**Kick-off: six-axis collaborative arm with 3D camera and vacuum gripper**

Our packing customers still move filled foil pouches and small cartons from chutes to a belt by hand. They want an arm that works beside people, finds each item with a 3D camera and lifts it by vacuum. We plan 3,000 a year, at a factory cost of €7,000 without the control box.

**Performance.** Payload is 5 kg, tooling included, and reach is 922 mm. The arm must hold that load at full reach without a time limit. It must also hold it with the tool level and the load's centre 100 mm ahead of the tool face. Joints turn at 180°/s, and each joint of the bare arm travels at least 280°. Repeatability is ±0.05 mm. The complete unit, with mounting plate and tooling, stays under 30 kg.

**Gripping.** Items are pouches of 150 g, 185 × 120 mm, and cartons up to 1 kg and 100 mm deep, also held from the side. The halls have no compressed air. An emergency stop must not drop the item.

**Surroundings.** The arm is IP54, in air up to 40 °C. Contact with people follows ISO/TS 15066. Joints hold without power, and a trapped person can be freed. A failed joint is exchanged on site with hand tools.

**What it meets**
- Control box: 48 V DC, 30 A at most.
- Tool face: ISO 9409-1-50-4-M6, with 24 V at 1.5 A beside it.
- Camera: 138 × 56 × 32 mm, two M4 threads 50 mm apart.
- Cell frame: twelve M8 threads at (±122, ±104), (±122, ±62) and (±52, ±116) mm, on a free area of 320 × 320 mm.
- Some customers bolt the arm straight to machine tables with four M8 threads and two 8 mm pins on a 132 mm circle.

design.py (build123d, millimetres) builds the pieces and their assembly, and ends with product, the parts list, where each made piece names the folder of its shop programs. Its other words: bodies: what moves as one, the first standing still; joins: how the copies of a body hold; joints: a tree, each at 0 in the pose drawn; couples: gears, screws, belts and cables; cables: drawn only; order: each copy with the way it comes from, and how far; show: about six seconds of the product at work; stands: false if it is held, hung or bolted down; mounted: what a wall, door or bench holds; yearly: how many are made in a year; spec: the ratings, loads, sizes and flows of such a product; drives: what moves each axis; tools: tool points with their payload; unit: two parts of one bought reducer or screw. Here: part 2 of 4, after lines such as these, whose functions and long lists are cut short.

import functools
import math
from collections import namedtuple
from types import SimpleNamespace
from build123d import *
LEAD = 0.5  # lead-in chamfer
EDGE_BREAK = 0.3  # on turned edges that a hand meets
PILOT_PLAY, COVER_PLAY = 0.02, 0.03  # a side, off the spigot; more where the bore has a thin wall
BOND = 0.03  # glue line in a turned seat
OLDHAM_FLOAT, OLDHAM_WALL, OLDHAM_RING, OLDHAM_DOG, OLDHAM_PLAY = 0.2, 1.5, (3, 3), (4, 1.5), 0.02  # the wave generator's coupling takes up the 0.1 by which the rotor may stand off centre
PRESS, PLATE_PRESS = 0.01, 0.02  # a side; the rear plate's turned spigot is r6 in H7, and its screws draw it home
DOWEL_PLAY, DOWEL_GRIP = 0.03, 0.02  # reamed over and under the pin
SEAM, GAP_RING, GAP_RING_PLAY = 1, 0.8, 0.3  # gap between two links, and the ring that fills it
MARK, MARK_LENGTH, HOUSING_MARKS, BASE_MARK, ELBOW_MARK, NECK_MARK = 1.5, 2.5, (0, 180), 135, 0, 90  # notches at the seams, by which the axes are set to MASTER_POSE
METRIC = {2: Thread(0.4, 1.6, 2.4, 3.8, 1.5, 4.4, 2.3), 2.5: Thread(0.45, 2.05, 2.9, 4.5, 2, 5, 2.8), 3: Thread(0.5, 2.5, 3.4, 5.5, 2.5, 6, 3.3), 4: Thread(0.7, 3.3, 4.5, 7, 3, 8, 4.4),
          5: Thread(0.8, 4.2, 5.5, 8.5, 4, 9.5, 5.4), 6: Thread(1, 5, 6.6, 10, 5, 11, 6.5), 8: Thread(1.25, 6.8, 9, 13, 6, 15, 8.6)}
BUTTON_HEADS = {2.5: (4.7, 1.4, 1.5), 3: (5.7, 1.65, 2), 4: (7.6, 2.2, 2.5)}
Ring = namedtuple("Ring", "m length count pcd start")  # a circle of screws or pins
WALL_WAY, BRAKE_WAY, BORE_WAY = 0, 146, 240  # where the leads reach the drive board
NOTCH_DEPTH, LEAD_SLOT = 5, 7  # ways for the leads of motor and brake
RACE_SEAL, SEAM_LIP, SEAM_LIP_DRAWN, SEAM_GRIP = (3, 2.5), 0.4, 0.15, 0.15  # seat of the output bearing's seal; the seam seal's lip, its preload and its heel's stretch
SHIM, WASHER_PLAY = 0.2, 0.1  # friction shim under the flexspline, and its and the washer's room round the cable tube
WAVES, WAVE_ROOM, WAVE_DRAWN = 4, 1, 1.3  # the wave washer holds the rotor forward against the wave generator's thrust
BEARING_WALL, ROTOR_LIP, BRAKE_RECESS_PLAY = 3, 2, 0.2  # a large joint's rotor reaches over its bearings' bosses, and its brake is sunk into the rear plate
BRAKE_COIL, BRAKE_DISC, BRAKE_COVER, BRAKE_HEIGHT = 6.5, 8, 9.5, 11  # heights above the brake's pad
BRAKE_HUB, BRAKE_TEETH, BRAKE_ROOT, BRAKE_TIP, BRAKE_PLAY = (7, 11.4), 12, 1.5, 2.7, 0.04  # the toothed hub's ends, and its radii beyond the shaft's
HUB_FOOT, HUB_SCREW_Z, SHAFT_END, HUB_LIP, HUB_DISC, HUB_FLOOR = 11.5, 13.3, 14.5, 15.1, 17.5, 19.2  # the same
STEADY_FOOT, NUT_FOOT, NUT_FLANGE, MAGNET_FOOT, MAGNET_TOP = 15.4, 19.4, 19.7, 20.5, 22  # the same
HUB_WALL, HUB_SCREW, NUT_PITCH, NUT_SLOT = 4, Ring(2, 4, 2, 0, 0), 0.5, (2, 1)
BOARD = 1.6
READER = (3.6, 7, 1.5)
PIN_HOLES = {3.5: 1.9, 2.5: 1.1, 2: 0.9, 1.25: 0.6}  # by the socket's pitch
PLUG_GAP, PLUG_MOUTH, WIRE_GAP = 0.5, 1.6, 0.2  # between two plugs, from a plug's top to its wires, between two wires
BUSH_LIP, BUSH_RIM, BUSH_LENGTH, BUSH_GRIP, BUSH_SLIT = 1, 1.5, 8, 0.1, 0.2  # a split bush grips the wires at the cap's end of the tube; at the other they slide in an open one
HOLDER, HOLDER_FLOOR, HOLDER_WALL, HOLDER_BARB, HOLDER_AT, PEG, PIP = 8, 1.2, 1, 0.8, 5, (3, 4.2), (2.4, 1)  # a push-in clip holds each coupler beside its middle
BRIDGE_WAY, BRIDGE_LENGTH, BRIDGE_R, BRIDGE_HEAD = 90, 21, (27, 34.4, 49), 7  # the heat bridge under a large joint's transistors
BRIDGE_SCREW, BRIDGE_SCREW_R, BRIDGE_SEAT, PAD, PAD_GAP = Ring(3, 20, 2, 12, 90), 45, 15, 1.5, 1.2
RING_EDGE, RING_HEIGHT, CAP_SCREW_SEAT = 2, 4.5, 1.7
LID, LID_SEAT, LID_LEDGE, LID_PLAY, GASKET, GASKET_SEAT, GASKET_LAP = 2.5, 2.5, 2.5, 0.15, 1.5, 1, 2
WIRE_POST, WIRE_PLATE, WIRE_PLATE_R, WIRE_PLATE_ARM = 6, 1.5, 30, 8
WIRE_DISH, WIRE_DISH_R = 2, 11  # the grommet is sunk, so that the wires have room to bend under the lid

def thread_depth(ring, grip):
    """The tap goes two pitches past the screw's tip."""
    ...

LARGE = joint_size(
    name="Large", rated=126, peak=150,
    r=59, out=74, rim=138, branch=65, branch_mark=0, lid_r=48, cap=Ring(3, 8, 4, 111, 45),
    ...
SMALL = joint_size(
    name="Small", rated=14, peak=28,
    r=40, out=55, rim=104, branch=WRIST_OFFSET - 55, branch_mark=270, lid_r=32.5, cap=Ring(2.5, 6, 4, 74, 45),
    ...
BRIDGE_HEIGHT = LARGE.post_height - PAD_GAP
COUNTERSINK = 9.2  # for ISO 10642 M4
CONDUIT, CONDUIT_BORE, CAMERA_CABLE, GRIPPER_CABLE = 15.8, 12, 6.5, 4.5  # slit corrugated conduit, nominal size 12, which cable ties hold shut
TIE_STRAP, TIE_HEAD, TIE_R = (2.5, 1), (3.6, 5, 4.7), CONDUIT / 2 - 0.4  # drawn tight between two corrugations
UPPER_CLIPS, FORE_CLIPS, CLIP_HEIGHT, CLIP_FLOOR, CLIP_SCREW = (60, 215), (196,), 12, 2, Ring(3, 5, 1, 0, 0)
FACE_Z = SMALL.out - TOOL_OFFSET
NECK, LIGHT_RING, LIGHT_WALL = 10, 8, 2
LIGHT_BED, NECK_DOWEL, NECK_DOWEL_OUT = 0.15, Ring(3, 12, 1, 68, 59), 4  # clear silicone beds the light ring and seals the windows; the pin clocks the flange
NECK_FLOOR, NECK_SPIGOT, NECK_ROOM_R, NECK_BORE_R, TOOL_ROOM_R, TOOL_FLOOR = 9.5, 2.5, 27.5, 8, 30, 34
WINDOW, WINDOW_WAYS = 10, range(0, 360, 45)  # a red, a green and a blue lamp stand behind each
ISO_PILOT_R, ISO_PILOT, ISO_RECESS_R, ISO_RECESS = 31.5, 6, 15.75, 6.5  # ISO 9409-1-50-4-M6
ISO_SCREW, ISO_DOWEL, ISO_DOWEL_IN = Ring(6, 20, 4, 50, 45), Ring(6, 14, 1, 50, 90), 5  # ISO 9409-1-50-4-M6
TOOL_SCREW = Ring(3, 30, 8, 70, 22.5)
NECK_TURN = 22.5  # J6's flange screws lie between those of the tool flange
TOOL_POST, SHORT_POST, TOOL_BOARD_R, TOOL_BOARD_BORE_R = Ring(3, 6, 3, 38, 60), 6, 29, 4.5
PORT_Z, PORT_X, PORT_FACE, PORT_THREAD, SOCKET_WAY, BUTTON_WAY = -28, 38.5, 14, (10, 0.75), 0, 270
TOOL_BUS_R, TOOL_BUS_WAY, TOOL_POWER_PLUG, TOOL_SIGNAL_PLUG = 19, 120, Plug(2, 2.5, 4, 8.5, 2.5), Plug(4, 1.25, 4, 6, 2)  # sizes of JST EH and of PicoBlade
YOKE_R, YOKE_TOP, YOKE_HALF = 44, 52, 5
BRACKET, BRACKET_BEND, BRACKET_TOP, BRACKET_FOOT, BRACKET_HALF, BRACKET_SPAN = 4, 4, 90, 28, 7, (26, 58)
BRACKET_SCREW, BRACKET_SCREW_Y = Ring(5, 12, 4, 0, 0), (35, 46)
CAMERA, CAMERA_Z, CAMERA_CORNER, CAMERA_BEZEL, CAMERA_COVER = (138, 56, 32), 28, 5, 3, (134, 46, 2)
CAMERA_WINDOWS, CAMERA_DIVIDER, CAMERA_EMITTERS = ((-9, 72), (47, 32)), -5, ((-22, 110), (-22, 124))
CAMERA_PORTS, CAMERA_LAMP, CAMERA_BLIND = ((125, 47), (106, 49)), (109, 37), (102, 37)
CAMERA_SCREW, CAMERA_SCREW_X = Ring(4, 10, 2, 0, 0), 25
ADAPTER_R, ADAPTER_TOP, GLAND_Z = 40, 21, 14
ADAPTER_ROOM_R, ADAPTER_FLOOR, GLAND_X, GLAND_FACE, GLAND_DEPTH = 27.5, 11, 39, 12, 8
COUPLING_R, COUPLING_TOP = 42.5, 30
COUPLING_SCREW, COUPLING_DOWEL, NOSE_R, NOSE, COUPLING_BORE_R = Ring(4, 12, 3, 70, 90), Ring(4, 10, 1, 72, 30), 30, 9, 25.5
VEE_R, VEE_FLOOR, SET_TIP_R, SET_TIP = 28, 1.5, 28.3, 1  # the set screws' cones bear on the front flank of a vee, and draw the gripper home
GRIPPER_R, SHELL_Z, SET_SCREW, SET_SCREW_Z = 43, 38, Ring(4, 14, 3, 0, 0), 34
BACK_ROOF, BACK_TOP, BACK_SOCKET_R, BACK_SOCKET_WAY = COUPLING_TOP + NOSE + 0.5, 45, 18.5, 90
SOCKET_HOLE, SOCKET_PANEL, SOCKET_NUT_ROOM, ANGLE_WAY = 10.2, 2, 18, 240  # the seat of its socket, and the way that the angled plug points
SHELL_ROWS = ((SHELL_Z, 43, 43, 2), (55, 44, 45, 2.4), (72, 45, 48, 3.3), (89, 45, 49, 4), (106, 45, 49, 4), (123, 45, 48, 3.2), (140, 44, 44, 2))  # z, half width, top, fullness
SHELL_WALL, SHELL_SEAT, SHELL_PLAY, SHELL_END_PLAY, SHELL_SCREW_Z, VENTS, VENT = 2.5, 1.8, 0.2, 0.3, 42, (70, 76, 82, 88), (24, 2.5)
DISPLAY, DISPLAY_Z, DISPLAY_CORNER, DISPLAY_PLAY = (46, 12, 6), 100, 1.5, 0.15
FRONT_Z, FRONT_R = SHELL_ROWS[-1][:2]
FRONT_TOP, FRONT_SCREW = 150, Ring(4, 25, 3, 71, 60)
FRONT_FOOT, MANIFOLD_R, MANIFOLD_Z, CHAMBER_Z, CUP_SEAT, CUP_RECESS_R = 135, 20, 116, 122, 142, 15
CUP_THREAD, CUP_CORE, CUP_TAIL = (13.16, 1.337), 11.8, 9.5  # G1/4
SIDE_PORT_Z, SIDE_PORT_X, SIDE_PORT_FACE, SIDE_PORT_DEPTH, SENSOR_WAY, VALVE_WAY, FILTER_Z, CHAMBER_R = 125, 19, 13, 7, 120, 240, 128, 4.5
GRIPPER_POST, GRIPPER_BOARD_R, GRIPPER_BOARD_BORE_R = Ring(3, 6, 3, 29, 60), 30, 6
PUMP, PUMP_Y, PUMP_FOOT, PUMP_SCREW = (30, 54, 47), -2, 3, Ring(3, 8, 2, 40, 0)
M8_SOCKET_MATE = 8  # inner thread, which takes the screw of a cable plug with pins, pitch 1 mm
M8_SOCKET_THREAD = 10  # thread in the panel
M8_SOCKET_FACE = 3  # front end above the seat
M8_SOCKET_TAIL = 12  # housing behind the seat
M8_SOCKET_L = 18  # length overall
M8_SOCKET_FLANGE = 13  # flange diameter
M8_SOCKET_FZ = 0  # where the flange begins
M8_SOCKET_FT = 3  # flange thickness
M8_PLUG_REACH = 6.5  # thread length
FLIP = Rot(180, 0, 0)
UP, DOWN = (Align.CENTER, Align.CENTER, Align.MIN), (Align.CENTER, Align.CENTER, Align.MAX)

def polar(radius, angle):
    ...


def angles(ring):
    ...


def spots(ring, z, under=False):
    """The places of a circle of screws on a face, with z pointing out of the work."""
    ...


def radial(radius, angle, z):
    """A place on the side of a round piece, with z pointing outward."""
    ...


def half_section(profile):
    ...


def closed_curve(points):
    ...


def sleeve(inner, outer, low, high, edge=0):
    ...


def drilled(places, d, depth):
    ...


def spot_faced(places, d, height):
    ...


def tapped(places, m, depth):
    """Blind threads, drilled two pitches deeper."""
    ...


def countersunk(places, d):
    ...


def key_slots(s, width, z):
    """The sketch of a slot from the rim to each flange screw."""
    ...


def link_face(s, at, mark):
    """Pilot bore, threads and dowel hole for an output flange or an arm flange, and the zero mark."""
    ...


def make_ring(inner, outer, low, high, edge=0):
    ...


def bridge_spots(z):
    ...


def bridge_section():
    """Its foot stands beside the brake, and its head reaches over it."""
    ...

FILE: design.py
def make_heat_bridge():
    with BuildPart() as bridge:
        extrude(half_section(bridge_section()), BRIDGE_LENGTH / 2, both=True)
        drilled(bridge_spots(BRIDGE_SEAT), METRIC[BRIDGE_SCREW.m].clear, BRIDGE_SEAT)
        spot_faced(bridge_spots(BRIDGE_SEAT), METRIC[BRIDGE_SCREW.m].sink, BRIDGE_HEAD)
    return bridge.part


def make_thermal_pad():
    head, _, back = BRIDGE_R
    with BuildPart() as pad:
        with Locations(((head + back) / 2, 0, BRIDGE_HEIGHT)):
            Box(back - head, BRIDGE_LENGTH, PAD, align=UP)
    return pad.part


def rotor_shaft_profile(s, stock=0):
    """stock is what the lathe leaves on the ground seats."""
    cam, journal, land, drum = s.end_r + 2 * PRESS + stock, s.bearing.bore / 2 + PRESS / 2 + stock, s.bearing.bore / 2 + 1.3, s.rotor_bore_r - BOND + stock
    top, collar, rear_top = s.plate_top + SHAFT_END, s.rotor_bore_r + 1.5, s.rear_z + s.bearing.width
    face = s.floor_z + 0.7
    drum_foot = [(drum, face, LEAD)] if s is LARGE else [(collar, face), (collar, s.drum_z), (drum, s.drum_z)]
    return [(s.shaft_bore_r, s.spline_z), (cam, s.spline_z, LEAD), (cam, s.gear_top), (journal, s.gear_top, 0.2), (journal, s.floor_z), (land, s.floor_z),
            (land, face), *drum_foot, (drum, s.drum_top, LEAD), (land, s.drum_top), (land, s.rear_z),
            (journal, s.rear_z), (journal, rear_top, 0.3), (s.end_r + stock, rear_top), (s.end_r + stock, top, 0.3), (s.shaft_bore_r, top)]


def make_rotor_shaft(s):
    with BuildPart() as shaft:
        revolve(half_section(rotor_shaft_profile(s)), Axis.Z)
        with Locations((0, 0, s.plate_top + BRAKE_HUB[0])):  # two flats drive the hubs of brake and encoder
            with PolarLocations(s.flats / 2, 2):
                Box(3, 2 * s.end_r, SHAFT_END, align=(Align.MIN, Align.CENTER, Align.MIN), mode=Mode.SUBTRACT)
    return shaft.part


def encoder_hub_profile(s):
    """The lip lies on the shaft's end and keeps grease from the brake. The tube bearing floats above it."""
    bore, neck, race, track = s.end_r + PILOT_PLAY, s.end_r + HUB_WALL, s.steady.outside / 2, s.outer_track
    return [(bore, HUB_FOOT, 0.3), (neck, HUB_FOOT, 0.3), (neck, HUB_DISC), (track[1], HUB_DISC), (track[1], MAGNET_FOOT), (track[0] - BOND, MAGNET_FOOT),
            (track[0] - BOND, MAGNET_TOP, 0.3), (track[0] - 1.2, MAGNET_TOP), (track[0] - 1.2, HUB_FLOOR), (race, HUB_FLOOR, 0.3), (race, HUB_LIP),
            (s.shaft_bore_r, HUB_LIP), (s.shaft_bore_r, SHAFT_END), (bore, SHAFT_END)]


def hub_screw_spots(radius):
    return [radial(radius, way, HUB_SCREW_Z) for way in angles(HUB_SCREW)]


def make_encoder_hub(s):
    with BuildPart() as hub:
        revolve(half_section(encoder_hub_profile(s)), Axis.Z)
        drilled(hub_screw_spots(s.end_r + HUB_WALL), HUB_SCREW.m, HUB_WALL + 1)
    return hub.part


def encoder_nut_profile(s):
    bore, foot, seat = s.steady.bore / 2, ball_track(s.steady), s.inner_track[0]
    return [(bore, NUT_FOOT), (foot, NUT_FOOT), (foot, NUT_FLANGE), (seat + 1.5, NUT_FLANGE), (seat + 1.5, MAGNET_FOOT), (seat - BOND, MAGNET_FOOT), (seat - BOND, MAGNET_TOP, 0.3), (bore, MAGNET_TOP)]


def make_encoder_nut(s):
    with BuildPart() as nut:
        revolve(half_section(encoder_nut_profile(s)), Axis.Z)
        with Locations((0, 0, MAGNET_TOP)):  # slot for a forked driver
            Box(2 * s.inner_track[1], *NUT_SLOT, align=DOWN, mode=Mode.SUBTRACT)
    return nut.part


def board_notches(s):
    """Way, width and floor of the notches in the drive board's edge for the leads of motor and brake."""
    floor = s.case_r - NOTCH_DEPTH
    return (s.motor_way, 3 * s.phase + 2.5, floor), (BRAKE_WAY, 4.5, floor)


def make_round_board(radius, bore_r, posts, notches=()):
    with BuildPart() as board:
        with BuildSketch():
            Circle(radius)
            Circle(bore_r, mode=Mode.SUBTRACT)
            for way, width, floor in notches:
                with Locations(Rot(0, 0, way) * Pos(floor + 5, 0)):
                    RectangleRounded(10, width, 1, mode=Mode.SUBTRACT)
        extrude(amount=BOARD)
        drilled(spots(posts, BOARD), posts.m + 0.2, BOARD)
    return board.part


def make_drive_board(s):
    blank = make_round_board(s.board_r, s.board_bore_r, s.post, board_notches(s))
    slots, power = key_slots(s, s.key_bore, 0), s.pads[0]
    with BuildPart() as board:
        add(blank)
        extrude(slots, BOARD, mode=Mode.SUBTRACT)
        with Locations(*[on_circle(s.tail_r, way, BOARD, power.lane) for way in (WALL_WAY, BORE_WAY)]):  # for the power wires of the two tails
            with GridLocations(0, power.pitch, 1, power.poles):
                Hole(power.hole / 2)
        with Locations(on_circle(s.plug_r - s.motor_plug.length / 2 - s.motor_plug.pins, s.motor_way, BOARD)):  # for the pins of the motor's socket
            with GridLocations(0, s.motor_plug.pitch, 1, s.motor_plug.poles):
                Hole(PIN_HOLES[s.motor_plug.pitch] / 2)
    return board.part


def make_wire_plate():
    with BuildPart() as plate:
        with BuildSketch() as outline:
            Circle(WIRE_PLATE_R)
            with PolarLocations(LARGE.post.pcd / 4, LARGE.post.count, LARGE.post.start):
                SlotCenterToCenter(LARGE.post.pcd / 2, WIRE_PLATE_ARM)
            fillet(outline.vertices().filter_by(lambda v: abs(math.hypot(v.X, v.Y) - WIRE_PLATE_R) < 0.01 and abs(v.Y) > 0.01), 6)
            Circle(WIRE_DISH_R + WIRE_DISH, mode=Mode.SUBTRACT)
        extrude(amount=WIRE_PLATE)
        dish = [(LARGE.board_bore_r, -WIRE_DISH), (WIRE_DISH_R, -WIRE_DISH), (WIRE_DISH_R + WIRE_DISH, 0)]
        revolve(half_section([*dish, *[(r, z + WIRE_PLATE) for r, z in reversed(dish)]]), Axis.Z)
        drilled(spots(LARGE.post, WIRE_PLATE), METRIC[LARGE.post.m].clear, WIRE_PLATE)
    return plate.part


def cap_ring_profile(s):
    return [(s.lid_r - LID_LEDGE, GASKET_SEAT), (s.r - 0.9, GASKET_SEAT), (s.r - 0.8, 0), (s.r, 0), (s.r, RING_EDGE), (s.lid_r + 1, RING_HEIGHT),
            (s.lid_r + LID_PLAY + 0.05, RING_HEIGHT), (s.lid_r + LID_PLAY, LID_SEAT), (s.lid_r - LID_LEDGE + 0.1, LID_SEAT)]


def make_cap_ring(s):
    with BuildPart() as ring:
        revolve(half_section(cap_ring_profile(s)), Axis.Z)
        with BuildSketch():  # pads carry the screws' force to the rim, and set the gasket's squeeze
            with PolarLocations(s.r, s.cap.count, s.cap.start):
                Circle(s.pad_r)
            Circle(s.r - 0.4, mode=Mode.INTERSECT)
        extrude(amount=GASKET_SEAT)
        drilled(spots(s.cap, RING_HEIGHT), METRIC[s.cap.m].clear, RING_HEIGHT)
        spot_faced(spots(s.cap, CAP_SCREW_SEAT), BUTTON_HEADS[s.cap.m][0] + 0.4, RING_HEIGHT)
    return ring.part


def make_lid(s):
    with BuildPart() as lid:
        revolve(half_section([(0, 0), (s.lid_r, 0), (s.lid_r, LID, LID_SEAT + LID - RING_HEIGHT), (0, LID)]), Axis.Z)
    return lid.part


def make_cap_gasket(s):
    with BuildPart() as gasket:
        with BuildSketch():
            Circle(s.r - 1.1)
            Circle(s.mouth_r - GASKET_LAP, mode=Mode.SUBTRACT)
            with PolarLocations(s.r, s.cap.count, s.cap.start):  # it passes inside the screws
                Circle(s.pad_r + 0.1, mode=Mode.SUBTRACT)
        extrude(amount=GASKET)
    return gasket.part


def make_gap_ring(s):
    with BuildPart() as ring:
        with BuildSketch():
            Circle(s.r - GAP_RING_PLAY)
            Circle(s.flange_r + GAP_RING_PLAY, mode=Mode.SUBTRACT)
        extrude(amount=GAP_RING)
    return ring.part


# ================================================================ tool end
def tool_neck_profile(stock=0):
    """stock is what the lathe leaves in the pilot bore, which is fine bored."""
    spigot, floor = TOOL_ROOM_R - COVER_PLAY, -SMALL.pilot - 1
    return [(NECK_BORE_R, -NECK_FLOOR, LEAD), (NECK_ROOM_R, -NECK_FLOOR), (NECK_ROOM_R, -NECK - NECK_SPIGOT), (spigot, -NECK - NECK_SPIGOT, LEAD), (spigot, -NECK),
            (SMALL.r, -NECK), (SMALL.r, 0, 0.3), (SMALL.pilot_r - stock, 0, LEAD + stock), (SMALL.pilot_r - stock, floor), (NECK_BORE_R, floor, LEAD)]


def make_tool_neck():
    with BuildPart() as neck:
        revolve(half_section(tool_neck_profile()), Axis.Z)
        link_face(SMALL, Rot(0, 0, NECK_TURN), NECK_MARK - NECK_TURN)
        drilled(spots(TOOL_SCREW, 0), TOOL_SCREW.m, NECK)
        drilled(spots(TOOL_POST, 0), TOOL_POST.m, NECK)
        drilled(spots(NECK_DOWEL, 0), NECK_DOWEL.m - DOWEL_GRIP, NECK)
    return neck.part


def tool_flange_profile():
    collar, step, shoulder = SMALL.r - LIGHT_WALL - LIGHT_BED, -NECK - LIGHT_RING, FACE_Z + ISO_PILOT
    return [(0, FACE_Z + ISO_RECESS), (ISO_RECESS_R, FACE_Z + ISO_RECESS), (ISO_RECESS_R, FACE_Z, LEAD), (ISO_PILOT_R - PILOT_PLAY, FACE_Z, LEAD), (ISO_PILOT_R - PILOT_PLAY, shoulder),
            (SMALL.r, shoulder, 0.8), (SMALL.r, step), (collar, step), (collar, -NECK, 0.3), (TOOL_ROOM_R, -NECK, LEAD), (TOOL_ROOM_R, -TOOL_FLOOR), (0, -TOOL_FLOOR)]


TOOL_PORTS = [radial(PORT_X, way, PORT_Z) for way in (SOCKET_WAY, BUTTON_WAY)]
FLANGE_DOWEL = ISO_DOWEL._replace(start=180)


def make_tool_flange():
    with BuildPart() as flange:
        revolve(half_section(tool_flange_profile()), Axis.Z)
        drilled(spots(ISO_SCREW, -TOOL_FLOOR), ISO_SCREW.m, 12)
        drilled(spots(FLANGE_DOWEL, FACE_Z, True), ISO_DOWEL.m, ISO_PILOT + 0.5)
        drilled(spots(TOOL_SCREW, -NECK), METRIC[TOOL_SCREW.m].clear, TOOL_FLOOR)
        drilled(spots(TOOL_SCREW, -TOOL_FLOOR), METRIC[TOOL_SCREW.m].sink, 12)
        drilled(spots(NECK_DOWEL, -NECK), NECK_DOWEL.m + DOWEL_PLAY, NECK_DOWEL_OUT + 1.5)
        with Locations(*[Rot(0, 0, way) * Pos(SMALL.r, 0, -NECK) for way in WINDOW_WAYS]):  # windows that let the light out to the ring
            Box(SMALL.r, WINDOW, LIGHT_RING - 0.5, align=DOWN, mode=Mode.SUBTRACT)
        spot_faced(TOOL_PORTS, PORT_FACE, 3)
        drilled(TOOL_PORTS, PORT_THREAD[0], 11)
    return flange.part


def light_ring_profile():
    height = LIGHT_RING - 2 * LIGHT_BED
    return [(SMALL.r - LIGHT_WALL + 0.1, 0), (SMALL.r, 0), (SMALL.r - 0.1, height), (SMALL.r - LIGHT_WALL, height)]


def make_light_ring():
    with BuildPart() as ring:
        revolve(half_section(light_ring_profile()), Axis.Z)
    return ring.part


def make_tool_board():
    return make_round_board(TOOL_BOARD_R, TOOL_BOARD_BORE_R, TOOL_POST)


# ================================================================ tooling
BRACKET_SPOTS = [Pos(side * YOKE_R, y, 0) * Rot(0, side * 90, 0) for side in (-1, 1) for y in BRACKET_SCREW_Y]
CAMERA_SPOTS = [Pos(side * CAMERA_SCREW_X, BRACKET_TOP - BRACKET, sum(BRACKET_SPAN) / 2) * Rot(90, 0, 0) for side in (-1, 1)]
GLAND_AT = radial(GLAND_X, 180, GLAND_Z)
SET_SPOTS = [radial(SET_TIP_R + SET_SCREW.length, way, SET_SCREW_Z) for way in angles(SET_SCREW)]
PUMP_SPOTS = [Pos(0, PUMP_Y, 0) * p for p in spots(PUMP_SCREW, BACK_TOP)]
SIDE_PORTS = [radial(SIDE_PORT_X, way, SIDE_PORT_Z) for way in (SENSOR_WAY, VALVE_WAY)]
DISPLAY_AT = Pos(0, SHELL_ROWS[3][2], DISPLAY_Z) * Rot(-90, 0, 0)
SHELL_SCREW_AT = radial(GRIPPER_R + 0.25, 270, SHELL_SCREW_Z)  # keeps the shell from turning
BACK_SOCKET_AT = Pos(*polar(BACK_SOCKET_R, BACK_SOCKET_WAY), BACK_ROOF) * Rot(0, 0, ANGLE_WAY) * FLIP
SOCKET_NUT_SUNK = BACK_TOP - BACK_ROOF - SOCKET_PANEL
SOCKET_NUT_AT, ANGLE_PLUG_AT = BACK_SOCKET_AT * Pos(0, 0, -SOCKET_PANEL) * FLIP, BACK_SOCKET_AT * Pos(0, 0, M8_SOCKET_FACE - M8_PLUG_REACH)
TIE_POST = FRONT_SCREW._replace(length=8)


def make_camera_yoke():
    with BuildPart() as yoke:
        with BuildSketch():
            Circle(YOKE_R)
            Rectangle(2 * YOKE_R, YOKE_TOP, align=(Align.CENTER, Align.MIN))
            Circle(ISO_RECESS_R, mode=Mode.SUBTRACT)
        extrude(amount=YOKE_HALF, both=True)
        revolve(half_section([(0, 0), (ISO_PILOT_R, 0), (ISO_PILOT_R, LEAD - YOKE_HALF), (ISO_PILOT_R + LEAD, -YOKE_HALF), (0, -YOKE_HALF)]), Axis.Z, mode=Mode.SUBTRACT)
        drilled(spots(ISO_SCREW, YOKE_HALF), METRIC[ISO_SCREW.m].clear, YOKE_HALF)
        drilled(spots(ISO_DOWEL, YOKE_HALF), ISO_DOWEL.m + DOWEL_PLAY, YOKE_HALF)
        tapped(BRACKET_SPOTS, BRACKET_SCREW.m, thread_depth(BRACKET_SCREW, BRACKET))
    return yoke.part


def bracket_cheek():
    """The side of the bracket below its bend, as y and z."""
    knee = BRACKET_TOP - BRACKET - BRACKET_BEND - 1
    return [(knee, BRACKET_SPAN[0]), (YOKE_TOP, -BRACKET_HALF), (BRACKET_FOOT, -BRACKET_HALF), (BRACKET_FOOT, YOKE_HALF), (knee, BRACKET_SPAN[1])]


def make_camera_bracket():
    with BuildPart() as bracket:
        with BuildSketch():
            RectangleRounded(2 * (YOKE_R + BRACKET), 2 * BRACKET_TOP, BRACKET + BRACKET_BEND)
            RectangleRounded(2 * YOKE_R, 2 * (BRACKET_TOP - BRACKET), BRACKET_BEND, mode=Mode.SUBTRACT)
        extrude(amount=BRACKET_TOP, both=True)
        with BuildSketch(Plane.YZ):
            with BuildLine():
                Polyline((BRACKET_TOP, BRACKET_SPAN[0]), *bracket_cheek(), (BRACKET_TOP, BRACKET_SPAN[1]), close=True)
            make_face()
        extrude(amount=BRACKET_TOP, both=True, mode=Mode.INTERSECT)
        spot_faced(BRACKET_SPOTS, METRIC[BRACKET_SCREW.m].clear, BRACKET)
        drilled(CAMERA_SPOTS, METRIC[CAMERA_SCREW.m].clear, BRACKET)
    return bracket.part


def adapter_profile():
    spigot, foot = ISO_RECESS_R - PILOT_PLAY, 1 - ISO_RECESS
    return [(0, foot), (spigot, foot, LEAD), (spigot, YOKE_HALF), (ADAPTER_R, YOKE_HALF, LEAD), (ADAPTER_R, ADAPTER_TOP, LEAD),
            (ADAPTER_ROOM_R, ADAPTER_TOP, LEAD), (ADAPTER_ROOM_R, ADAPTER_FLOOR), (0, ADAPTER_FLOOR)]


def make_adapter():
    with BuildPart() as adapter:
        revolve(half_section(adapter_profile()), Axis.Z)
        drilled(spots(ISO_SCREW, ADAPTER_FLOOR), METRIC[ISO_SCREW.m].clear, ADAPTER_FLOOR)
        spot_faced(spots(ISO_SCREW, ADAPTER_FLOOR) + spots(ISO_DOWEL, ADAPTER_FLOOR), METRIC[ISO_SCREW.m].sink, ADAPTER_TOP)
        drilled(spots(ISO_DOWEL, YOKE_HALF, True), ISO_DOWEL.m - DOWEL_GRIP, ADAPTER_FLOOR - YOKE_HALF)
        tapped(spots(COUPLING_SCREW, ADAPTER_TOP), COUPLING_SCREW.m, COUPLING_DEPTH)
        spot_faced([GLAND_AT], GLAND_FACE, 3)
        drilled([GLAND_AT], 8, GLAND_DEPTH)
        drilled([GLAND_AT], METRIC[8].core, GLAND_X - ADAPTER_ROOM_R + 2)
    return adapter.part


COUPLING_SEAT = COUPLING_TOP - METRIC[COUPLING_SCREW.m].sunk
COUPLING_DEPTH = thread_depth(COUPLING_SCREW, COUPLING_SEAT - ADAPTER_TOP)
VEE_Z = SET_SCREW_Z + (SET_TIP - VEE_FLOOR) / 2 - (SET_TIP_R - VEE_R)


def coupling_profile():
    spigot, nose, foot, top = ADAPTER_ROOM_R - PILOT_PLAY, NOSE_R - PILOT_PLAY, ADAPTER_TOP - 2.5, COUPLING_TOP + NOSE
    return [(COUPLING_BORE_R, foot, LEAD), (spigot, foot, LEAD), (spigot, ADAPTER_TOP), (COUPLING_R, ADAPTER_TOP, 1), (COUPLING_R, COUPLING_TOP, 1), (nose, COUPLING_TOP),
            (nose, top, 1), (COUPLING_BORE_R, top, LEAD)]


def vee_profile():
    """A groove of 90 degrees, run out a little beyond the nose."""
    rise, half = NOSE_R + 0.2 - VEE_R, VEE_FLOOR / 2
    return [(VEE_R, VEE_Z - half), (VEE_R + rise, VEE_Z - half - rise), (VEE_R + rise, VEE_Z + half + rise), (VEE_R, VEE_Z + half)]

def make_coupling():
    with BuildPart() as coupling:
        revolve(half_section(coupling_profile()), Axis.Z)
        revolve(half_section(vee_profile()), Axis.Z, mode=Mode.SUBTRACT)
        drilled(spots(COUPLING_SCREW, COUPLING_SEAT), METRIC[COUPLING_SCREW.m].clear, NOSE)
        spot_faced(spots(COUPLING_SCREW, COUPLING_SEAT), METRIC[COUPLING_SCREW.m].sink, NOSE)
        drilled(spots(COUPLING_DOWEL, COUPLING_TOP), COUPLING_DOWEL.m - DOWEL_GRIP, COUPLING_DOWEL.length / 2 + 1.5)
    return coupling.part


def gripper_back_profile():
    spigot, shoulder = GRIPPER_R - SHELL_SEAT - SHELL_PLAY, SHELL_Z - SHELL_END_PLAY
    return [(0, BACK_ROOF), (NOSE_R, BACK_ROOF), (NOSE_R, COUPLING_TOP, LEAD), (GRIPPER_R, COUPLING_TOP, LEAD), (GRIPPER_R, shoulder, EDGE_BREAK), (spigot, shoulder), (spigot, BACK_TOP, LEAD), (0, BACK_TOP)]


def make_gripper_back():
    with BuildPart() as back:
        revolve(half_section(gripper_back_profile()), Axis.Z)
        drilled([p * Pos(0, 0, 1) for p in SET_SPOTS], SET_SCREW.m, SET_SCREW.length + 1)
        tapped(spots(TIE_POST, BACK_TOP), TIE_POST.m, thread_depth(TIE_POST, 0))
        drilled(PUMP_SPOTS, PUMP_SCREW.m, 7)
        tapped([SHELL_SCREW_AT], 3, 9)
        drilled([BACK_SOCKET_AT], SOCKET_HOLE, SOCKET_PANEL)
        spot_faced([SOCKET_NUT_AT], SOCKET_NUT_ROOM, SOCKET_NUT_SUNK)
        drilled(spots(COUPLING_DOWEL, COUPLING_TOP, True), COUPLING_DOWEL.m + DOWEL_PLAY, COUPLING_DOWEL.length / 2 + 1.5)
    return back.part


def shell_section(z, half, top, fullness, wall):
    """Round below, and fuller above, where the display sits."""
    points = []
    for step in range(36):
        cos, sin = polar(1, 270 + 10 * step)
        height, power = (top - wall, fullness) if sin > 0 else (half - wall, 2)
        radius = (abs(cos / (half - wall)) ** power + abs(sin / height) ** power) ** (-1 / power)
        points.append(Vector(radius * cos, radius * sin, z))
    return Face(closed_curve(points))


SHELL_SEATS = ((Pos(0, 0, SHELL_Z) * FLIP, GRIPPER_R - SHELL_SEAT, 2 * (BACK_TOP - SHELL_Z)), (Pos(0, 0, FRONT_Z), FRONT_R - SHELL_SEAT, FRONT_Z + 0.5 - FRONT_FOOT))


def make_gripper_shell():
    with BuildPart() as shell:
        loft([shell_section(*row, 0) for row in SHELL_ROWS])
        loft([shell_section(*row, SHELL_WALL * row[1] / row[2]) for row in SHELL_ROWS], mode=Mode.SUBTRACT)  # blown, so thinner at the hump
        for mouth, radius, depth in SHELL_SEATS:  # both ends are milled to fit their spigots
            drilled([mouth * Pos(0, 0, 1)], 2 * radius, depth + 1)
        with BuildSketch(Plane(DISPLAY_AT)):
            RectangleRounded(DISPLAY[0] + 2 * DISPLAY_PLAY, DISPLAY[1] + 2 * DISPLAY_PLAY, DISPLAY_CORNER)
        extrude(amount=DISPLAY[2], both=True, mode=Mode.SUBTRACT)
        with BuildSketch(Plane.XZ.offset(GRIPPER_R)):  # the pump's air leaves here
            with Locations(*[(0, z) for z in VENTS]):
                SlotOverall(*VENT)
        extrude(amount=6, both=True, mode=Mode.SUBTRACT)
        drilled([SHELL_SCREW_AT * Pos(0, 0, 1)], METRIC[3].clear, 6)
    return shell.part


def gripper_front_profile():
    spigot, port, shoulder = FRONT_R - SHELL_SEAT - SHELL_PLAY, METRIC[5].core / 2, FRONT_Z + SHELL_END_PLAY
    return [(port, MANIFOLD_Z), (MANIFOLD_R, MANIFOLD_Z, LEAD), (MANIFOLD_R, FRONT_FOOT), (spigot, FRONT_FOOT, LEAD), (spigot, shoulder), (FRONT_R, shoulder, EDGE_BREAK),
            (FRONT_R, FRONT_TOP, 1.5), (CUP_RECESS_R, FRONT_TOP, LEAD), (CUP_RECESS_R, CUP_SEAT), (CUP_CORE / 2, CUP_SEAT), (CUP_CORE / 2, FILTER_Z),
            (CHAMBER_R, FILTER_Z), (CHAMBER_R, CHAMBER_Z), (port, CHAMBER_Z)]


CUP_DEPTH = CUP_TAIL + 2.2


def make_gripper_front():
    with BuildPart() as front:
        revolve(half_section(gripper_front_profile()), Axis.Z)
        drilled([(0, 0, CUP_SEAT)], CUP_THREAD[0], CUP_DEPTH)
        drilled([(0, 0, CHAMBER_Z)], 5, CHAMBER_Z - MANIFOLD_Z)
        spot_faced(SIDE_PORTS, SIDE_PORT_FACE, 3)
        drilled(SIDE_PORTS, 5, SIDE_PORT_DEPTH)
        drilled(SIDE_PORTS, METRIC[5].core, SIDE_PORT_X - CHAMBER_R + 1)
        tapped(spots(GRIPPER_POST, MANIFOLD_Z, True), GRIPPER_POST.m, thread_depth(GRIPPER_POST, 0))
        drilled(spots(FRONT_SCREW, FRONT_TOP), METRIC[FRONT_SCREW.m].clear, FRONT_TOP - FRONT_FOOT)
        countersunk(spots(FRONT_SCREW, FRONT_TOP), COUNTERSINK)
    return front.part


def make_gripper_board():
    return make_round_board(GRIPPER_BOARD_R, GRIPPER_BOARD_BORE_R, GRIPPER_POST)


# ================================================================ standard parts
def hexagon(across, z):
    with BuildSketch(Plane.XY.offset(z)) as sketch:
        RegularPolygon(across / 2, 6, major_radius=False)
    return sketch.sketch


def shank(m, length):
    return [(0, -length), (m / 2, -length, 0.12 * m)]


@functools.cache
def make_cap_screw(m, length):
    head = METRIC[m].head / 2
    with BuildPart() as screw:
        revolve(half_section([*shank(m, length), (m / 2, 0), (head, 0), (head, m, 0.1 * m), (0, m)]), Axis.Z)
        extrude(hexagon(METRIC[m].key, m), -0.55 * m, mode=Mode.SUBTRACT)
    return screw.part


@functools.cache
def make_button_screw(m, length):
    head, height, key = BUTTON_HEADS[m]
    with BuildPart() as screw:
        revolve(half_section([*shank(m, length), (m / 2, 0), (0, 0)]), Axis.Z)
        with BuildSketch(Plane.XZ):
            with BuildLine():
                Polyline((0.62 * key, height), (0, height), (0, 0), (head / 2, 0), (head / 2, 0.15 * height))
                RadiusArc((0.62 * key, height), (head / 2, 0.15 * height), 0.6 * head)
            make_face()
        revolve(axis=Axis.Z)
        extrude(hexagon(key, height), -0.65 * height, mode=Mode.SUBTRACT)
    return screw.part


def make_countersunk_screw(m, length):
    with BuildPart() as screw:
        revolve(half_section([*shank(m, length), (m / 2, -0.62 * m), (1.12 * m, 0), (0, 0)]), Axis.Z)
        extrude(hexagon(0.625 * m, 0), -0.44 * m, mode=Mode.SUBTRACT)
    return screw.part


def make_set_screw(m, length):
    with BuildPart() as screw:
        revolve(half_section([*shank(m, length), (m / 2, 0), (0, 0)]), Axis.Z)
        extrude(hexagon(m / 2, 0), -0.9 * m, mode=Mode.SUBTRACT)
    return screw.part


def make_cone_screw(m, length):
    with BuildPart() as screw:
        revolve(half_section([(0, -length), (m / 2, -length, (m - SET_TIP) / 2), (m / 2, 0), (0, 0)]), Axis.Z)
        extrude(hexagon(m / 2, 0), -0.6 * m, mode=Mode.SUBTRACT)
    return screw.part


def make_dowel(d, length):
    return make_ring(0, d / 2, 0, length, 0.1 * d)


def make_standoff(m, length, stud, depth):
    across, pitch = METRIC[m].head, METRIC[m].pitch
    neck = m / 2 - 0.65 * pitch
    with BuildPart() as standoff:
        revolve(half_section(sleeve(0, 0.59 * across, 0, length, 0.08 * across)), Axis.Z)
        extrude(Rot(0, 0, 30) * hexagon(across, 0), length, mode=Mode.INTERSECT)
        revolve(half_section([(0, -stud), (m / 2, -stud, 0.6 * pitch), (m / 2, -1.5 * pitch), (neck, -1.5 * pitch), (neck, 0), (0, 0)]), Axis.Z)
        drilled([(0, 0, length)], m, depth)
    return standoff.part


def ball_track(bearing):
    return bearing.bore / 2 + 0.16 * (bearing.outside - bearing.bore)


def ball_row(bearing, radius):
    """The balls are one ridge on the inner ring, in a groove of the outer"""
    middle, ball = bearing.width / 2, 0.15 * (bearing.outside - bearing.bore)
    return [(radius, middle - ball), (radius + ball, middle), (radius, middle + ball)]


def make_inner_ring(bearing):
    corners = sleeve(bearing.bore / 2, ball_track(bearing), 0, bearing.width, 0.15)
    with BuildPart() as ring:
        revolve(half_section([*corners[:2], *ball_row(bearing, ball_track(bearing)), *corners[2:]]), Axis.Z)
    return ring.part


def make_outer_ring(bearing):
    track = ball_track(bearing) + 0.1
    with BuildPart() as ring:
        revolve(half_section([*sleeve(track, bearing.outside / 2, 0, bearing.width, 0.3), *reversed(ball_row(bearing, track))]), Axis.Z)
    return ring.part


def make_seam_seal(s):
    """Its heel is stretched into the flange's groove, and its thin lip leans on the skirt, toward the seam."""
    low, high, heel, lip = 0.05 - s.groove / 2, s.groove / 2 - 0.05, s.groove_r + 0.6, s.skirt_r + SEAM_LIP_DRAWN
    with BuildPart() as seal:
        revolve(half_section([(s.groove_r - SEAM_GRIP, low), (heel, low), (heel, high - 2 * SEAM_LIP), (heel + 0.2, high - 2 * SEAM_LIP), (lip - SEAM_LIP, low + 0.1), (lip, low + 0.3),
                              (heel + SEAM_LIP, high), (s.groove_r - SEAM_GRIP, high)]), Axis.Z)
    return seal.part


def make_wave_washer(s):
    """It stands between its free and its fitted height"""
    rise = (WAVE_DRAWN - s.wave.width) / 2
    rims = [closed_curve([(*polar(d / 2, a), rise * (1 + math.cos(math.radians(WAVES * a)))) for a in range(0, 360, 15)]).edge() for d in (s.wave.bore, s.wave.outside)]
    with BuildPart() as washer:
        extrude(Face.make_surface_from_curves(*rims), s.wave.width, dir=(0, 0, 1))
    return washer.part


def make_lip_seal(s):
    lip, case, width = s.seal.bore / 2, s.seal.outside / 2, s.seal.width
    with BuildPart() as seal:
        revolve(half_section([(case, 0), (case, width, 0.3), (lip + 0.6, width), (lip, 1), (lip + 0.9, 0.6), (lip + 1.3, width - 1), (case - 1, width - 1), (case - 1, 0)]), Axis.Z)
    return seal.part


def make_split_bush(s, panel, wire):
    """The wires are laid into its slot through the slit; the hole that it is pushed into closes it on them."""
    seat, rim, top = s.board_bore_r + BUSH_GRIP, s.board_bore_r + BUSH_RIM, panel + BUSH_LIP
    with BuildPart() as bush:
        revolve(half_section([(0, -BUSH_LIP), (rim - 1, -BUSH_LIP, LEAD), (rim - 1, 0), (seat, 0), (seat, panel), (rim, panel), (rim, top, 0.3), (0, top)]), Axis.Z)
        with BuildSketch():
            SlotCenterToCenter(2 * (wire + WIRE_GAP), wire, rotation=90)
        extrude(amount=BUSH_LENGTH, both=True, mode=Mode.SUBTRACT)
        for end, flare in ((0, LEAD), (-1, BUSH_LIP)):
            chamfer(bush.faces().sort_by(Axis.Z)[end].inner_wires()[0].edges(), flare)
        Box(BUSH_SLIT, 20, 20, align=(Align.CENTER, Align.MIN, Align.CENTER), mode=Mode.SUBTRACT)
    return bush.part


def make_tube_bush(s):
    """Open, with a round mouth: the wires turn and slide in it."""
    bore, seat, rim = s.tube_bore_r - BUSH_LIP, s.tube_bore_r + 2 * PRESS, s.tube_bore_r + BUSH_RIM
    with BuildPart() as bush:
        revolve(half_section([(bore, -BUSH_LIP), (rim, -BUSH_LIP, 0.3), (rim, 0), (seat, 0), (seat, BUSH_LENGTH, 0.3), (bore, BUSH_LENGTH, 0.3)]), Axis.Z)
        fillet(bush.faces().sort_by(Axis.Z)[0].inner_wires()[0].edges(), BUSH_RIM)
    return bush.part


def make_holder(coupler):
    """Two barbed arms snap over the coupler, and a pip keeps it from sliding; the ribs of its peg are drawn smooth"""
    inner, outer, top = coupler.width / 2, coupler.width / 2 + HOLDER_WALL, HOLDER_FLOOR + coupler.height
    with BuildPart() as holder:
        with BuildSketch(Plane.YZ):
            Polygon((0, 0), (outer, 0), (outer, top + 2 * HOLDER_BARB), (inner, top + 2 * HOLDER_BARB), (inner - HOLDER_BARB, top), (inner, top), (inner, HOLDER_FLOOR), (0, HOLDER_FLOOR), align=None)
            mirror(about=Plane.YZ)
        extrude(amount=HOLDER / 2, both=True)
        revolve(half_section([*shank(PEG[0] + BUSH_GRIP, PEG[1]), ((PEG[0] + BUSH_GRIP) / 2, 0), (0, 0)]), Axis.Z)
        Cylinder(PIP[0] / 2, HOLDER_FLOOR + PIP[1], align=UP)
    return holder.part


def make_cable_tie():
    width, thickness = TIE_STRAP
    with BuildPart() as tie:
        revolve(half_section(sleeve(TIE_R, TIE_R + thickness, -width / 2, width / 2)), Axis.Z)
        with Locations((TIE_R + 0.1, 0)):
            Box(*TIE_HEAD, align=(Align.MIN, Align.CENTER, Align.CENTER))
    return tie.part


# ================================================================ bought units of a joint
def make_output_bearing_outer(s):
    track, middle = s.roller_r + 0.25, s.race_z + s.race_width / 2
    keys, heads = key_slots(s, s.key_bore, s.race_z), key_slots(s, METRIC[s.link.m].sink, s.race_z)
    with BuildPart() as ring:
        revolve(half_section([*sleeve(track, s.race_r, s.race_z, s.web_z, LEAD), (track, middle + s.roller), (track + s.roller, middle), (track, middle - s.roller)]), Axis.Z)
        spot_faced([(0, 0, s.race_z)], 2 * (s.roller_r + RACE_SEAL[0]), RACE_SEAL[1])
        drilled(spots(s.race, s.web_z), METRIC[s.race.m].clear, s.race_width)
        drilled(spots(s.race, s.race_seat), METRIC[s.race.m].sink, s.race_width)
        extrude(keys, s.race_width, mode=Mode.SUBTRACT)
        extrude(heads, s.head_room_z - s.race_z, mode=Mode.SUBTRACT)
    return ring.part


def make_output_bearing_seal(s):
    """It keeps the grease in; its lip runs on the hardened and ground inner ring."""
    lip, case, low, high = s.roller_r - 0.25, s.roller_r + RACE_SEAL[0], s.race_z + 0.1, s.race_z + RACE_SEAL[1]
    with BuildPart() as seal:
        revolve(half_section([(case, low), (case, high), (case - 0.9, high), (case - 0.9, low + 0.8), (lip + 1.3, low + 0.8), (lip + 0.7, high - 0.2), (lip, high - 0.5), (lip + 0.6, low)]), Axis.Z)
    return seal.part


def make_output_bearing_inner(s):
    track, middle = s.roller_r - 0.25, s.race_z + s.race_width / 2
    rollers = [(track, middle - s.roller), (s.roller_r + 0.15, middle - s.roller), (s.roller_r + 0.15 + s.roller, middle), (s.roller_r + 0.15, middle + s.roller), (track, middle + s.roller)]
    with BuildPart() as ring:  # the crossed rollers are one ridge on this ring
        revolve(half_section([(s.boss_bore_r, s.race_z + s.recess), (s.recess_r, s.race_z + s.recess), (s.recess_r, s.race_z, LEAD), (track, s.race_z), *rollers,
                              (track, s.web_z - SHIM), (s.boss_bore_r, s.web_z - SHIM, 0.3)]), Axis.Z)
        drilled(spots(s.hub, s.web_z), METRIC[s.hub.m].clear, s.race_width)
        drilled(spots(s.hub, s.web_z), METRIC[s.hub.m].sink, METRIC[s.hub.m].sunk)
        drilled(spots(s.cup, s.web_z), s.cup.m, s.cup_depth)
    return ring.part


def make_circular_spline(s):
    with BuildPart() as ring:  # its 202 fine teeth are a smooth face
        revolve(half_section(sleeve(0.501 * s.pitch_d, s.spline_r, s.spline_z, s.gear_top, LEAD)), Axis.Z)
        drilled(spots(s.spline, s.gear_top), METRIC[s.spline.m].clear, s.spline_width)
    return ring.part


def make_flexspline(s):
    r, t, low = 0.4965 * s.pitch_d, 0.012 * s.pitch_d, s.web_z
    with BuildPart() as cup:  # its 200 fine teeth are a smooth face
        revolve(half_section([(s.boss_bore_r, low), (s.boss_r, low), (s.boss_r, low + t), (r - t / 2, low + t, 3.5 * t), (r - t / 2, s.spline_z - t), (r, s.spline_z), (r, s.gear_top),
                              (r - 1.5 * t, s.gear_top), (r - 1.5 * t, low + 2 * t, 3 * t), (s.boss_r, low + 2 * t), (s.boss_r, low + s.boss), (s.boss_bore_r, low + s.boss)]), Axis.Z)
        drilled(spots(s.cup, low + s.boss), METRIC[s.cup.m].clear, s.boss)
    return cup.part


def oldham_radii(s):
    """The hub's sleeve, the bore of ring and cam, which float on it, and the ring's outside."""
    return s.end_r + OLDHAM_WALL, s.end_r + OLDHAM_WALL + OLDHAM_FLOAT, s.end_r + OLDHAM_WALL + OLDHAM_RING[0]


def dog_slot(s, way, z):
    with BuildSketch(Plane.XY.offset(z)) as sketch:
        Rectangle(2 * (oldham_radii(s)[2] + OLDHAM_FLOAT), OLDHAM_DOG[0] + OLDHAM_PLAY, rotation=way)
    return sketch.sketch


def make_wave_hub(s):
    """Pressed on the shaft. Its collar drives the Oldham ring, and a lip keeps the cam on; the lip is a circlip as sold"""
    (neck, _, rim), face = oldham_radii(s), s.spline_z - OLDHAM_RING[1]
    foot, lip = face - OLDHAM_RING[1], s.gear_top - 1
    with BuildPart() as hub:
        revolve(half_section([(s.end_r, foot, 0.2), (rim, foot, 0.2), (rim, face), (neck, face), (neck, lip), (neck + 1, lip), (neck + 1, s.gear_top), (s.end_r, s.gear_top, 0.2)]), Axis.Z)
        extrude(dog_slot(s, 0, face), -OLDHAM_DOG[1], mode=Mode.SUBTRACT)
        revolve(half_section(sleeve(s.end_r, neck, face - OLDHAM_DOG[1], face)), Axis.Z)
    return hub.part


def make_oldham_ring(s):
    (_, bore, rim), low, (width, height) = oldham_radii(s), s.spline_z - OLDHAM_RING[1], OLDHAM_DOG
    with BuildPart() as ring:
        revolve(half_section(sleeve(bore, rim, low - height, s.spline_z + height)), Axis.Z)
        for way, z in ((90, low - height), (0, s.spline_z)):  # two dogs are left on each face, square to each other
            with Locations((0, 0, z)):
                with PolarLocations(width / 2, 2, way):
                    Box(rim, 2 * rim, height, align=(Align.MIN, Align.CENTER, Align.MIN), mode=Mode.SUBTRACT)
    return ring.part


def make_wave_generator(s):
    ball, track, bore = 0.07 * s.pitch_d, 0.41 * s.pitch_d, oldham_radii(s)[1]
    with BuildPart() as cam:  # the oval of a few tenths is drawn round
        revolve(half_section(sleeve(bore, 0.477 * s.pitch_d, s.spline_z, s.gear_top, 0.2)), Axis.Z)
        drilled([(0, 0, s.gear_top)], 2 * (bore + 1), 1)
        extrude(dog_slot(s, 90, s.spline_z), OLDHAM_DOG[1], mode=Mode.SUBTRACT)
        revolve(half_section(sleeve(track - 0.4 * ball, track + 0.4 * ball, s.spline_z + 0.4 * s.spline_width, s.gear_top)), Axis.Z, mode=Mode.SUBTRACT)
        with Locations((0, 0, s.spline_z + s.spline_width / 2)):
            with PolarLocations(track, 23, 5):
                Sphere(ball / 2)
    return cam.part


MOTOR_SLOTS, MOTOR_POLES, AIR_GAP = 18, 20, 0.6


def make_stator(s):
    with BuildPart() as stack:
        with BuildSketch(Plane.XY.offset(s.stack_z)):
            Circle(s.stator_r)
            Circle(s.gap_r, mode=Mode.SUBTRACT)
            with PolarLocations(s.gap_r, MOTOR_SLOTS, 180 / MOTOR_SLOTS):
                Rectangle(2.4, 1.2, mode=Mode.SUBTRACT)  # slot mouths
        extrude(amount=s.stack)
    return stack.part


def make_windings(s):
    with BuildPart() as windings:
        for low in (s.coil_z[0], s.coil_z[1] - s.coil):
            revolve(half_section(sleeve(*s.coil_r, low, low + s.coil, 0.2 * s.coil)), Axis.Z)
        with Locations(*[(0, 0, z) for z in s.coil_z]):
            with PolarLocations(sum(s.coil_r) / 2, MOTOR_SLOTS, 180 / MOTOR_SLOTS):
                Box(s.coil_r[1] - s.coil_r[0] + 2, 0.9, 1.5 * s.coil, mode=Mode.SUBTRACT)  # between the coils
    return windings.part


def make_rotor(s):
    outer = s.gap_r - AIR_GAP
    with BuildPart() as rotor:
        revolve(half_section(sleeve(s.rotor_bore_r, outer, s.rotor_z, s.rotor_top, 0.3)), Axis.Z)
        if s is LARGE:  # a lip in its steel ring stops on the end of the shaft's drum
            revolve(half_section(sleeve(s.rotor_bore_r - ROTOR_LIP, s.rotor_bore_r + LEAD, s.drum_top, s.drum_top + ROTOR_LIP)), Axis.Z)
        with Locations((0, 0, s.rotor_z)):
            with PolarLocations(outer, MOTOR_POLES):
                Box(outer - s.rotor_bore_r, 0.5, s.rotor_top - s.rotor_z, align=UP, mode=Mode.SUBTRACT)  # between the magnets
    return rotor.part


def make_brake_body(s):
    with BuildPart() as brake:
        revolve(half_section(sleeve(s.end_r + 1, s.brake_r, 0, BRAKE_COIL, 0.3)), Axis.Z)  # magnet with its springs
        revolve(half_section(sleeve(s.end_r + BRAKE_TIP + 0.5, s.brake_r - 0.6, BRAKE_COIL, BRAKE_DISC)), Axis.Z)  # armature
        revolve(half_section(sleeve(s.end_r + BRAKE_TIP + 0.5, s.brake_r, BRAKE_COVER, BRAKE_HEIGHT)), Axis.Z)  # counter plate
        with Locations(*spots(s.brake, BRAKE_DISC)):
            Cylinder(s.brake.m / 2 + 1, BRAKE_COVER - BRAKE_DISC, align=UP)
        drilled(spots(s.brake, BRAKE_HEIGHT), METRIC[s.brake.m].clear, BRAKE_HEIGHT)
    return brake.part


def brake_teeth(s, z, play=0):
    with BuildSketch(Plane.XY.offset(z)) as sketch:
        Circle(s.end_r + BRAKE_ROOT + play)
        with PolarLocations(s.end_r + BRAKE_ROOT, BRAKE_TEETH):
            Rectangle(2 * BRAKE_TIP, s.end_r / 4 + 2 * play)
        Circle(s.end_r + BRAKE_TIP + play, mode=Mode.INTERSECT)
    return sketch.sketch


def make_brake_hub(s):
    """Steel on the shaft's flats, 50 MPa at the brake's torque; retaining compound fills the play."""
    low, high = BRAKE_HUB
    with BuildPart() as hub:
        extrude(brake_teeth(s, low), high - low)
        with BuildSketch():
            Circle(s.end_r + BOND)
            Rectangle(s.flats + 2 * BOND, 3 * s.end_r, mode=Mode.INTERSECT)
        extrude(amount=high, mode=Mode.SUBTRACT)
    return hub.part


def make_brake_disc(s):
    """A steel plate that slides on the hub's teeth, 10 MPa on their flanks. Its two bonded linings are one solid with it"""
    with BuildPart() as disc:
        with BuildSketch(Plane.XY.offset(BRAKE_DISC + 0.08)):
            Circle(s.disc_r)
        extrude(amount=BRAKE_COVER - BRAKE_DISC - 0.16)
        extrude(brake_teeth(s, 0, BRAKE_PLAY), BRAKE_HEIGHT, mode=Mode.SUBTRACT)
    return disc.part


def make_encoder_ring(track):
    return make_ring(*track, MAGNET_FOOT, MAGNET_TOP, 0.2)


def make_reader():
    with BuildPart() as reader:
        Box(*READER, align=DOWN)
    return reader.part


def plug_width(plug):
    return plug.poles * plug.pitch + plug.walls


# On the tool board the power and the signal plug stand side by side, each so far off their way. One after the other they pass its bore.
TOOL_BUS_PLUGS = (TOOL_POWER_PLUG, -(plug_width(TOOL_SIGNAL_PLUG) + PLUG_GAP) / 2), (TOOL_SIGNAL_PLUG, (plug_width(TOOL_POWER_PLUG) + PLUG_GAP) / 2)


@functools.cache
def make_plug(plug):
    """A keyed plug and its socket on a board are one solid"""
    with BuildPart() as pair:
        Box(plug.length, plug_width(plug), 0.65 * plug.height, align=UP)
        Box(plug.length, plug_width(plug) - 1.2, plug.height, align=UP)
        with Locations((0, plug_width(plug) / 2 - 0.6, 0)):
            Box(plug.length / 3, 1.2, plug.height, align=UP)  # key
    return pair.part


def coupler_nose(coupler, play):
    """One corner is cut off, as the key."""
    with BuildSketch(Plane.YZ) as sketch:
        Rectangle(coupler.width - 2 + play, coupler.height - 2 + play)
        chamfer(sketch.vertices().group_by(Axis.Y)[0].sort_by(Axis.X)[0], 1.5)
    return sketch.sketch


def make_coupler_socket(coupler):
    """The housings are solid, without their contacts"""
    with BuildPart() as socket:
        Box(coupler.length / 2, coupler.width, coupler.height, align=(Align.MIN, Align.CENTER, Align.CENTER))
        extrude(coupler_nose(coupler, 0.1), coupler.nose, mode=Mode.SUBTRACT)
        spot_faced([(HOLDER_AT, 0, -coupler.height / 2)], *PIP)
        if coupler.latch:
            with BuildSketch(Plane.XZ):  # the ramp that the latch drops behind
                with Locations((0, coupler.height / 2)):
                    Polygon((0, 0), (coupler.latch, 0), (coupler.latch, 1), align=None)
            extrude(amount=coupler.pitch / 2, both=True)
    return socket.part


def make_coupler_plug(coupler):
    with BuildPart() as plug:
        Box(coupler.length / 2, coupler.width, coupler.height, align=(Align.MAX, Align.CENTER, Align.CENTER))
        extrude(coupler_nose(coupler, 0), coupler.nose)
        spot_faced([(-HOLDER_AT, 0, -coupler.height / 2)], *PIP)
        if coupler.latch:
            with BuildSketch(Plane.XZ):  # a rocker with a hook
                with Locations((0, coupler.height / 2)):
                    hook, under = coupler.latch, coupler.latch / 2
                    Polygon((-3, 0), (-2, 0), (-2, under), (hook, under), (hook, 0.2), (hook + 1.5, 0.2), (hook + 1.5, hook), (-8, hook), (-8, under), (-3, under), align=None)
            extrude(amount=coupler.pitch / 2, both=True)
    return plug.part


# ================================================================ other bought units
def make_panel_socket(thread, tail, flange, height, mouth, poles):
    with BuildPart() as socket:
        revolve(half_section([(0, -tail), (thread / 2, -tail, LEAD), (thread / 2, 0), (flange / 2, 0), (flange / 2, 2, 0.4), (mouth / 2 + 1, 2), (mouth / 2 + 1, height, 0.3),
                              (mouth / 2, height), (mouth / 2, height - 5), (mouth / 2 - 1.2, height - 5), (mouth / 2 - 1.2, height - 0.5), (0, height - 0.5)]), Axis.Z)
        drilled(spots(Ring(0, 0, poles, 0.47 * mouth, 0), height), 0.1 * mouth, 4)
    return socket.part


def make_button():
    with BuildPart() as button:
        revolve(half_section([(0, -10), (PORT_THREAD[0] / 2, -10, LEAD), (PORT_THREAD[0] / 2, 0), (6.5, 0), (6.5, 2, 0.6), (4.5, 2), (4.5, 1), (4, 1), (4, 2.5, 0.4), (0, 2.5)]), Axis.Z)
    return button.part


def make_conduit_clip():
    with BuildPart() as clip:
        with BuildSketch(Plane.YZ):
            Rectangle(12, CLIP_HEIGHT, align=(Align.CENTER, Align.MIN))
            with Locations((0, CLIP_HEIGHT)):
                Circle(CONDUIT / 2 + 2)
                Circle(CONDUIT / 2 + 0.2, mode=Mode.SUBTRACT)
                Rectangle(0.75 * CONDUIT, CONDUIT, align=(Align.CENTER, Align.MIN), mode=Mode.SUBTRACT)
        extrude(amount=6, both=True)
        spot_faced([(0, 0, CLIP_FLOOR)], METRIC[CLIP_SCREW.m].sink, CLIP_HEIGHT)
        drilled([(0, 0, CLIP_FLOOR)], METRIC[CLIP_SCREW.m].clear, CLIP_FLOOR)
    return clip.part


CAMERA_Y = BRACKET_TOP + CAMERA[1] / 2
*CAMERA_SOCKETS, CAMERA_LAMP_AT, CAMERA_BLIND_AT = [Pos(-CAMERA[0] / 2, y, z) * Rot(0, -90, 0) for y, z in (*CAMERA_PORTS, CAMERA_LAMP, CAMERA_BLIND)]
CAMERA_PLUG_AT, CAMERA_NUT, CAMERA_PLUG = 6, 11, 44


def make_camera_body():
    with BuildPart() as body:
        with BuildSketch(Plane.XY.offset(CAMERA_Z)):
            with Locations((0, CAMERA_Y)):
                RectangleRounded(*CAMERA[:2], CAMERA_CORNER)
        extrude(amount=CAMERA[2] - CAMERA_BEZEL)
        fillet(body.edges().group_by(Axis.Z)[0], 2)
        drilled([p * Pos(0, 0, -BRACKET) for p in CAMERA_SPOTS], CAMERA_SCREW.m, 8)
    return body.part


def make_camera_front():
    with BuildPart() as front:
        with BuildSketch(Plane.XY.offset(CAMERA_Z + CAMERA[2])):
            with Locations((0, CAMERA_Y)):
                RectangleRounded(CAMERA[0] - 1, CAMERA[1] - 1, CAMERA_CORNER - 0.5)
        extrude(amount=-CAMERA_BEZEL)
        chamfer(front.edges().group_by(Axis.Z)[-1], 0.8)
        with BuildSketch(Plane.XY.offset(CAMERA_Z + CAMERA[2])):  # windows of the depth and the colour sensor
            for x, width in CAMERA_WINDOWS:
                with Locations((x, CAMERA_Y - 1)):
                    RectangleRounded(width, 34, 13)
            with Locations((CAMERA_DIVIDER, CAMERA_Y)):  # a rib keeps the emitters' light from the sensor
                Rectangle(1, CAMERA[1], mode=Mode.SUBTRACT)
        extrude(amount=-0.8, mode=Mode.SUBTRACT)
        drilled([(x, y, CAMERA_Z + CAMERA[2]) for x, y in CAMERA_EMITTERS], 5, 1.8)
    return front.part


def make_camera_cover():
    with BuildPart() as cover:
        with BuildSketch(Plane.XY.offset(CAMERA_Z)):
            with Locations((0, CAMERA_Y)):
                RectangleRounded(*CAMERA_COVER[:2], CAMERA_CORNER - 2)
        extrude(amount=-CAMERA_COVER[2])
    return cover.part


def make_camera_blind():
    """The slotted cap over the reset key."""
    with BuildPart() as cap:
        revolve(half_section([(0, 0), (3, 0), (3, 2, LEAD), (0, 2)]), Axis.Z)
        with Locations((0, 0, 2)):
            Box(6, 0.8, 0.8, align=DOWN, mode=Mode.SUBTRACT)
    return cap.part


def make_camera_socket(d):
    with BuildPart() as socket:
        extrude(hexagon(d + 4, 0), 2.5)
        Cylinder(d / 2, CAMERA_PLUG_AT, align=UP)
        drilled([(0, 0, CAMERA_PLUG_AT)], d - 2, CAMERA_PLUG_AT - 1)
    return socket.part


def make_camera_plug_nut():
    with BuildPart() as nut:
        revolve(half_section([(0, -4), (6, -4, LEAD), (6, 0), (7, 0), (7, CAMERA_NUT, LEAD), (0, CAMERA_NUT)]), Axis.Z)
        extrude(hexagon(14.5, 6), 3.5)
    return nut.part


def make_camera_plug_grip():
    with BuildPart() as grip:
        revolve(half_section([(0, 0), (7.5, 0, 1), (7.5, 18), (6.7, 20), (6.5, CAMERA_PLUG, 2), (0, CAMERA_PLUG)]), Axis.Z)
    return grip.part


def make_cable_gland():
    with BuildPart() as gland:
        extrude(hexagon(10, 0), 2.5)
        revolve(half_section([*shank(8, 5.5), (4, 0), (4.5, 0), (4.5, 5, 1), (0, 5)]), Axis.Z)
        drilled([(0, 0, 5)], GRIPPER_CABLE + 0.2, 11)
    return gland.part


def make_m8_socket_shell():
    with BuildPart() as shell:
        with Locations((0, 0, -M8_SOCKET_TAIL)):
            Cylinder(M8_SOCKET_THREAD / 2, M8_SOCKET_TAIL + M8_SOCKET_FACE, align=(Align.CENTER, Align.CENTER, Align.MIN))
        with Locations((0, 0, M8_SOCKET_FZ)):
            Cylinder(M8_SOCKET_FLANGE / 2, M8_SOCKET_FT, align=(Align.CENTER, Align.CENTER, Align.MIN))
        chamfer(shell.faces().sort_by(Axis.Z)[-1].edges(), 0.4)
        Cylinder(M8_SOCKET_MATE / 2, 3 * M8_SOCKET_L, mode=Mode.SUBTRACT)
    return shell.part
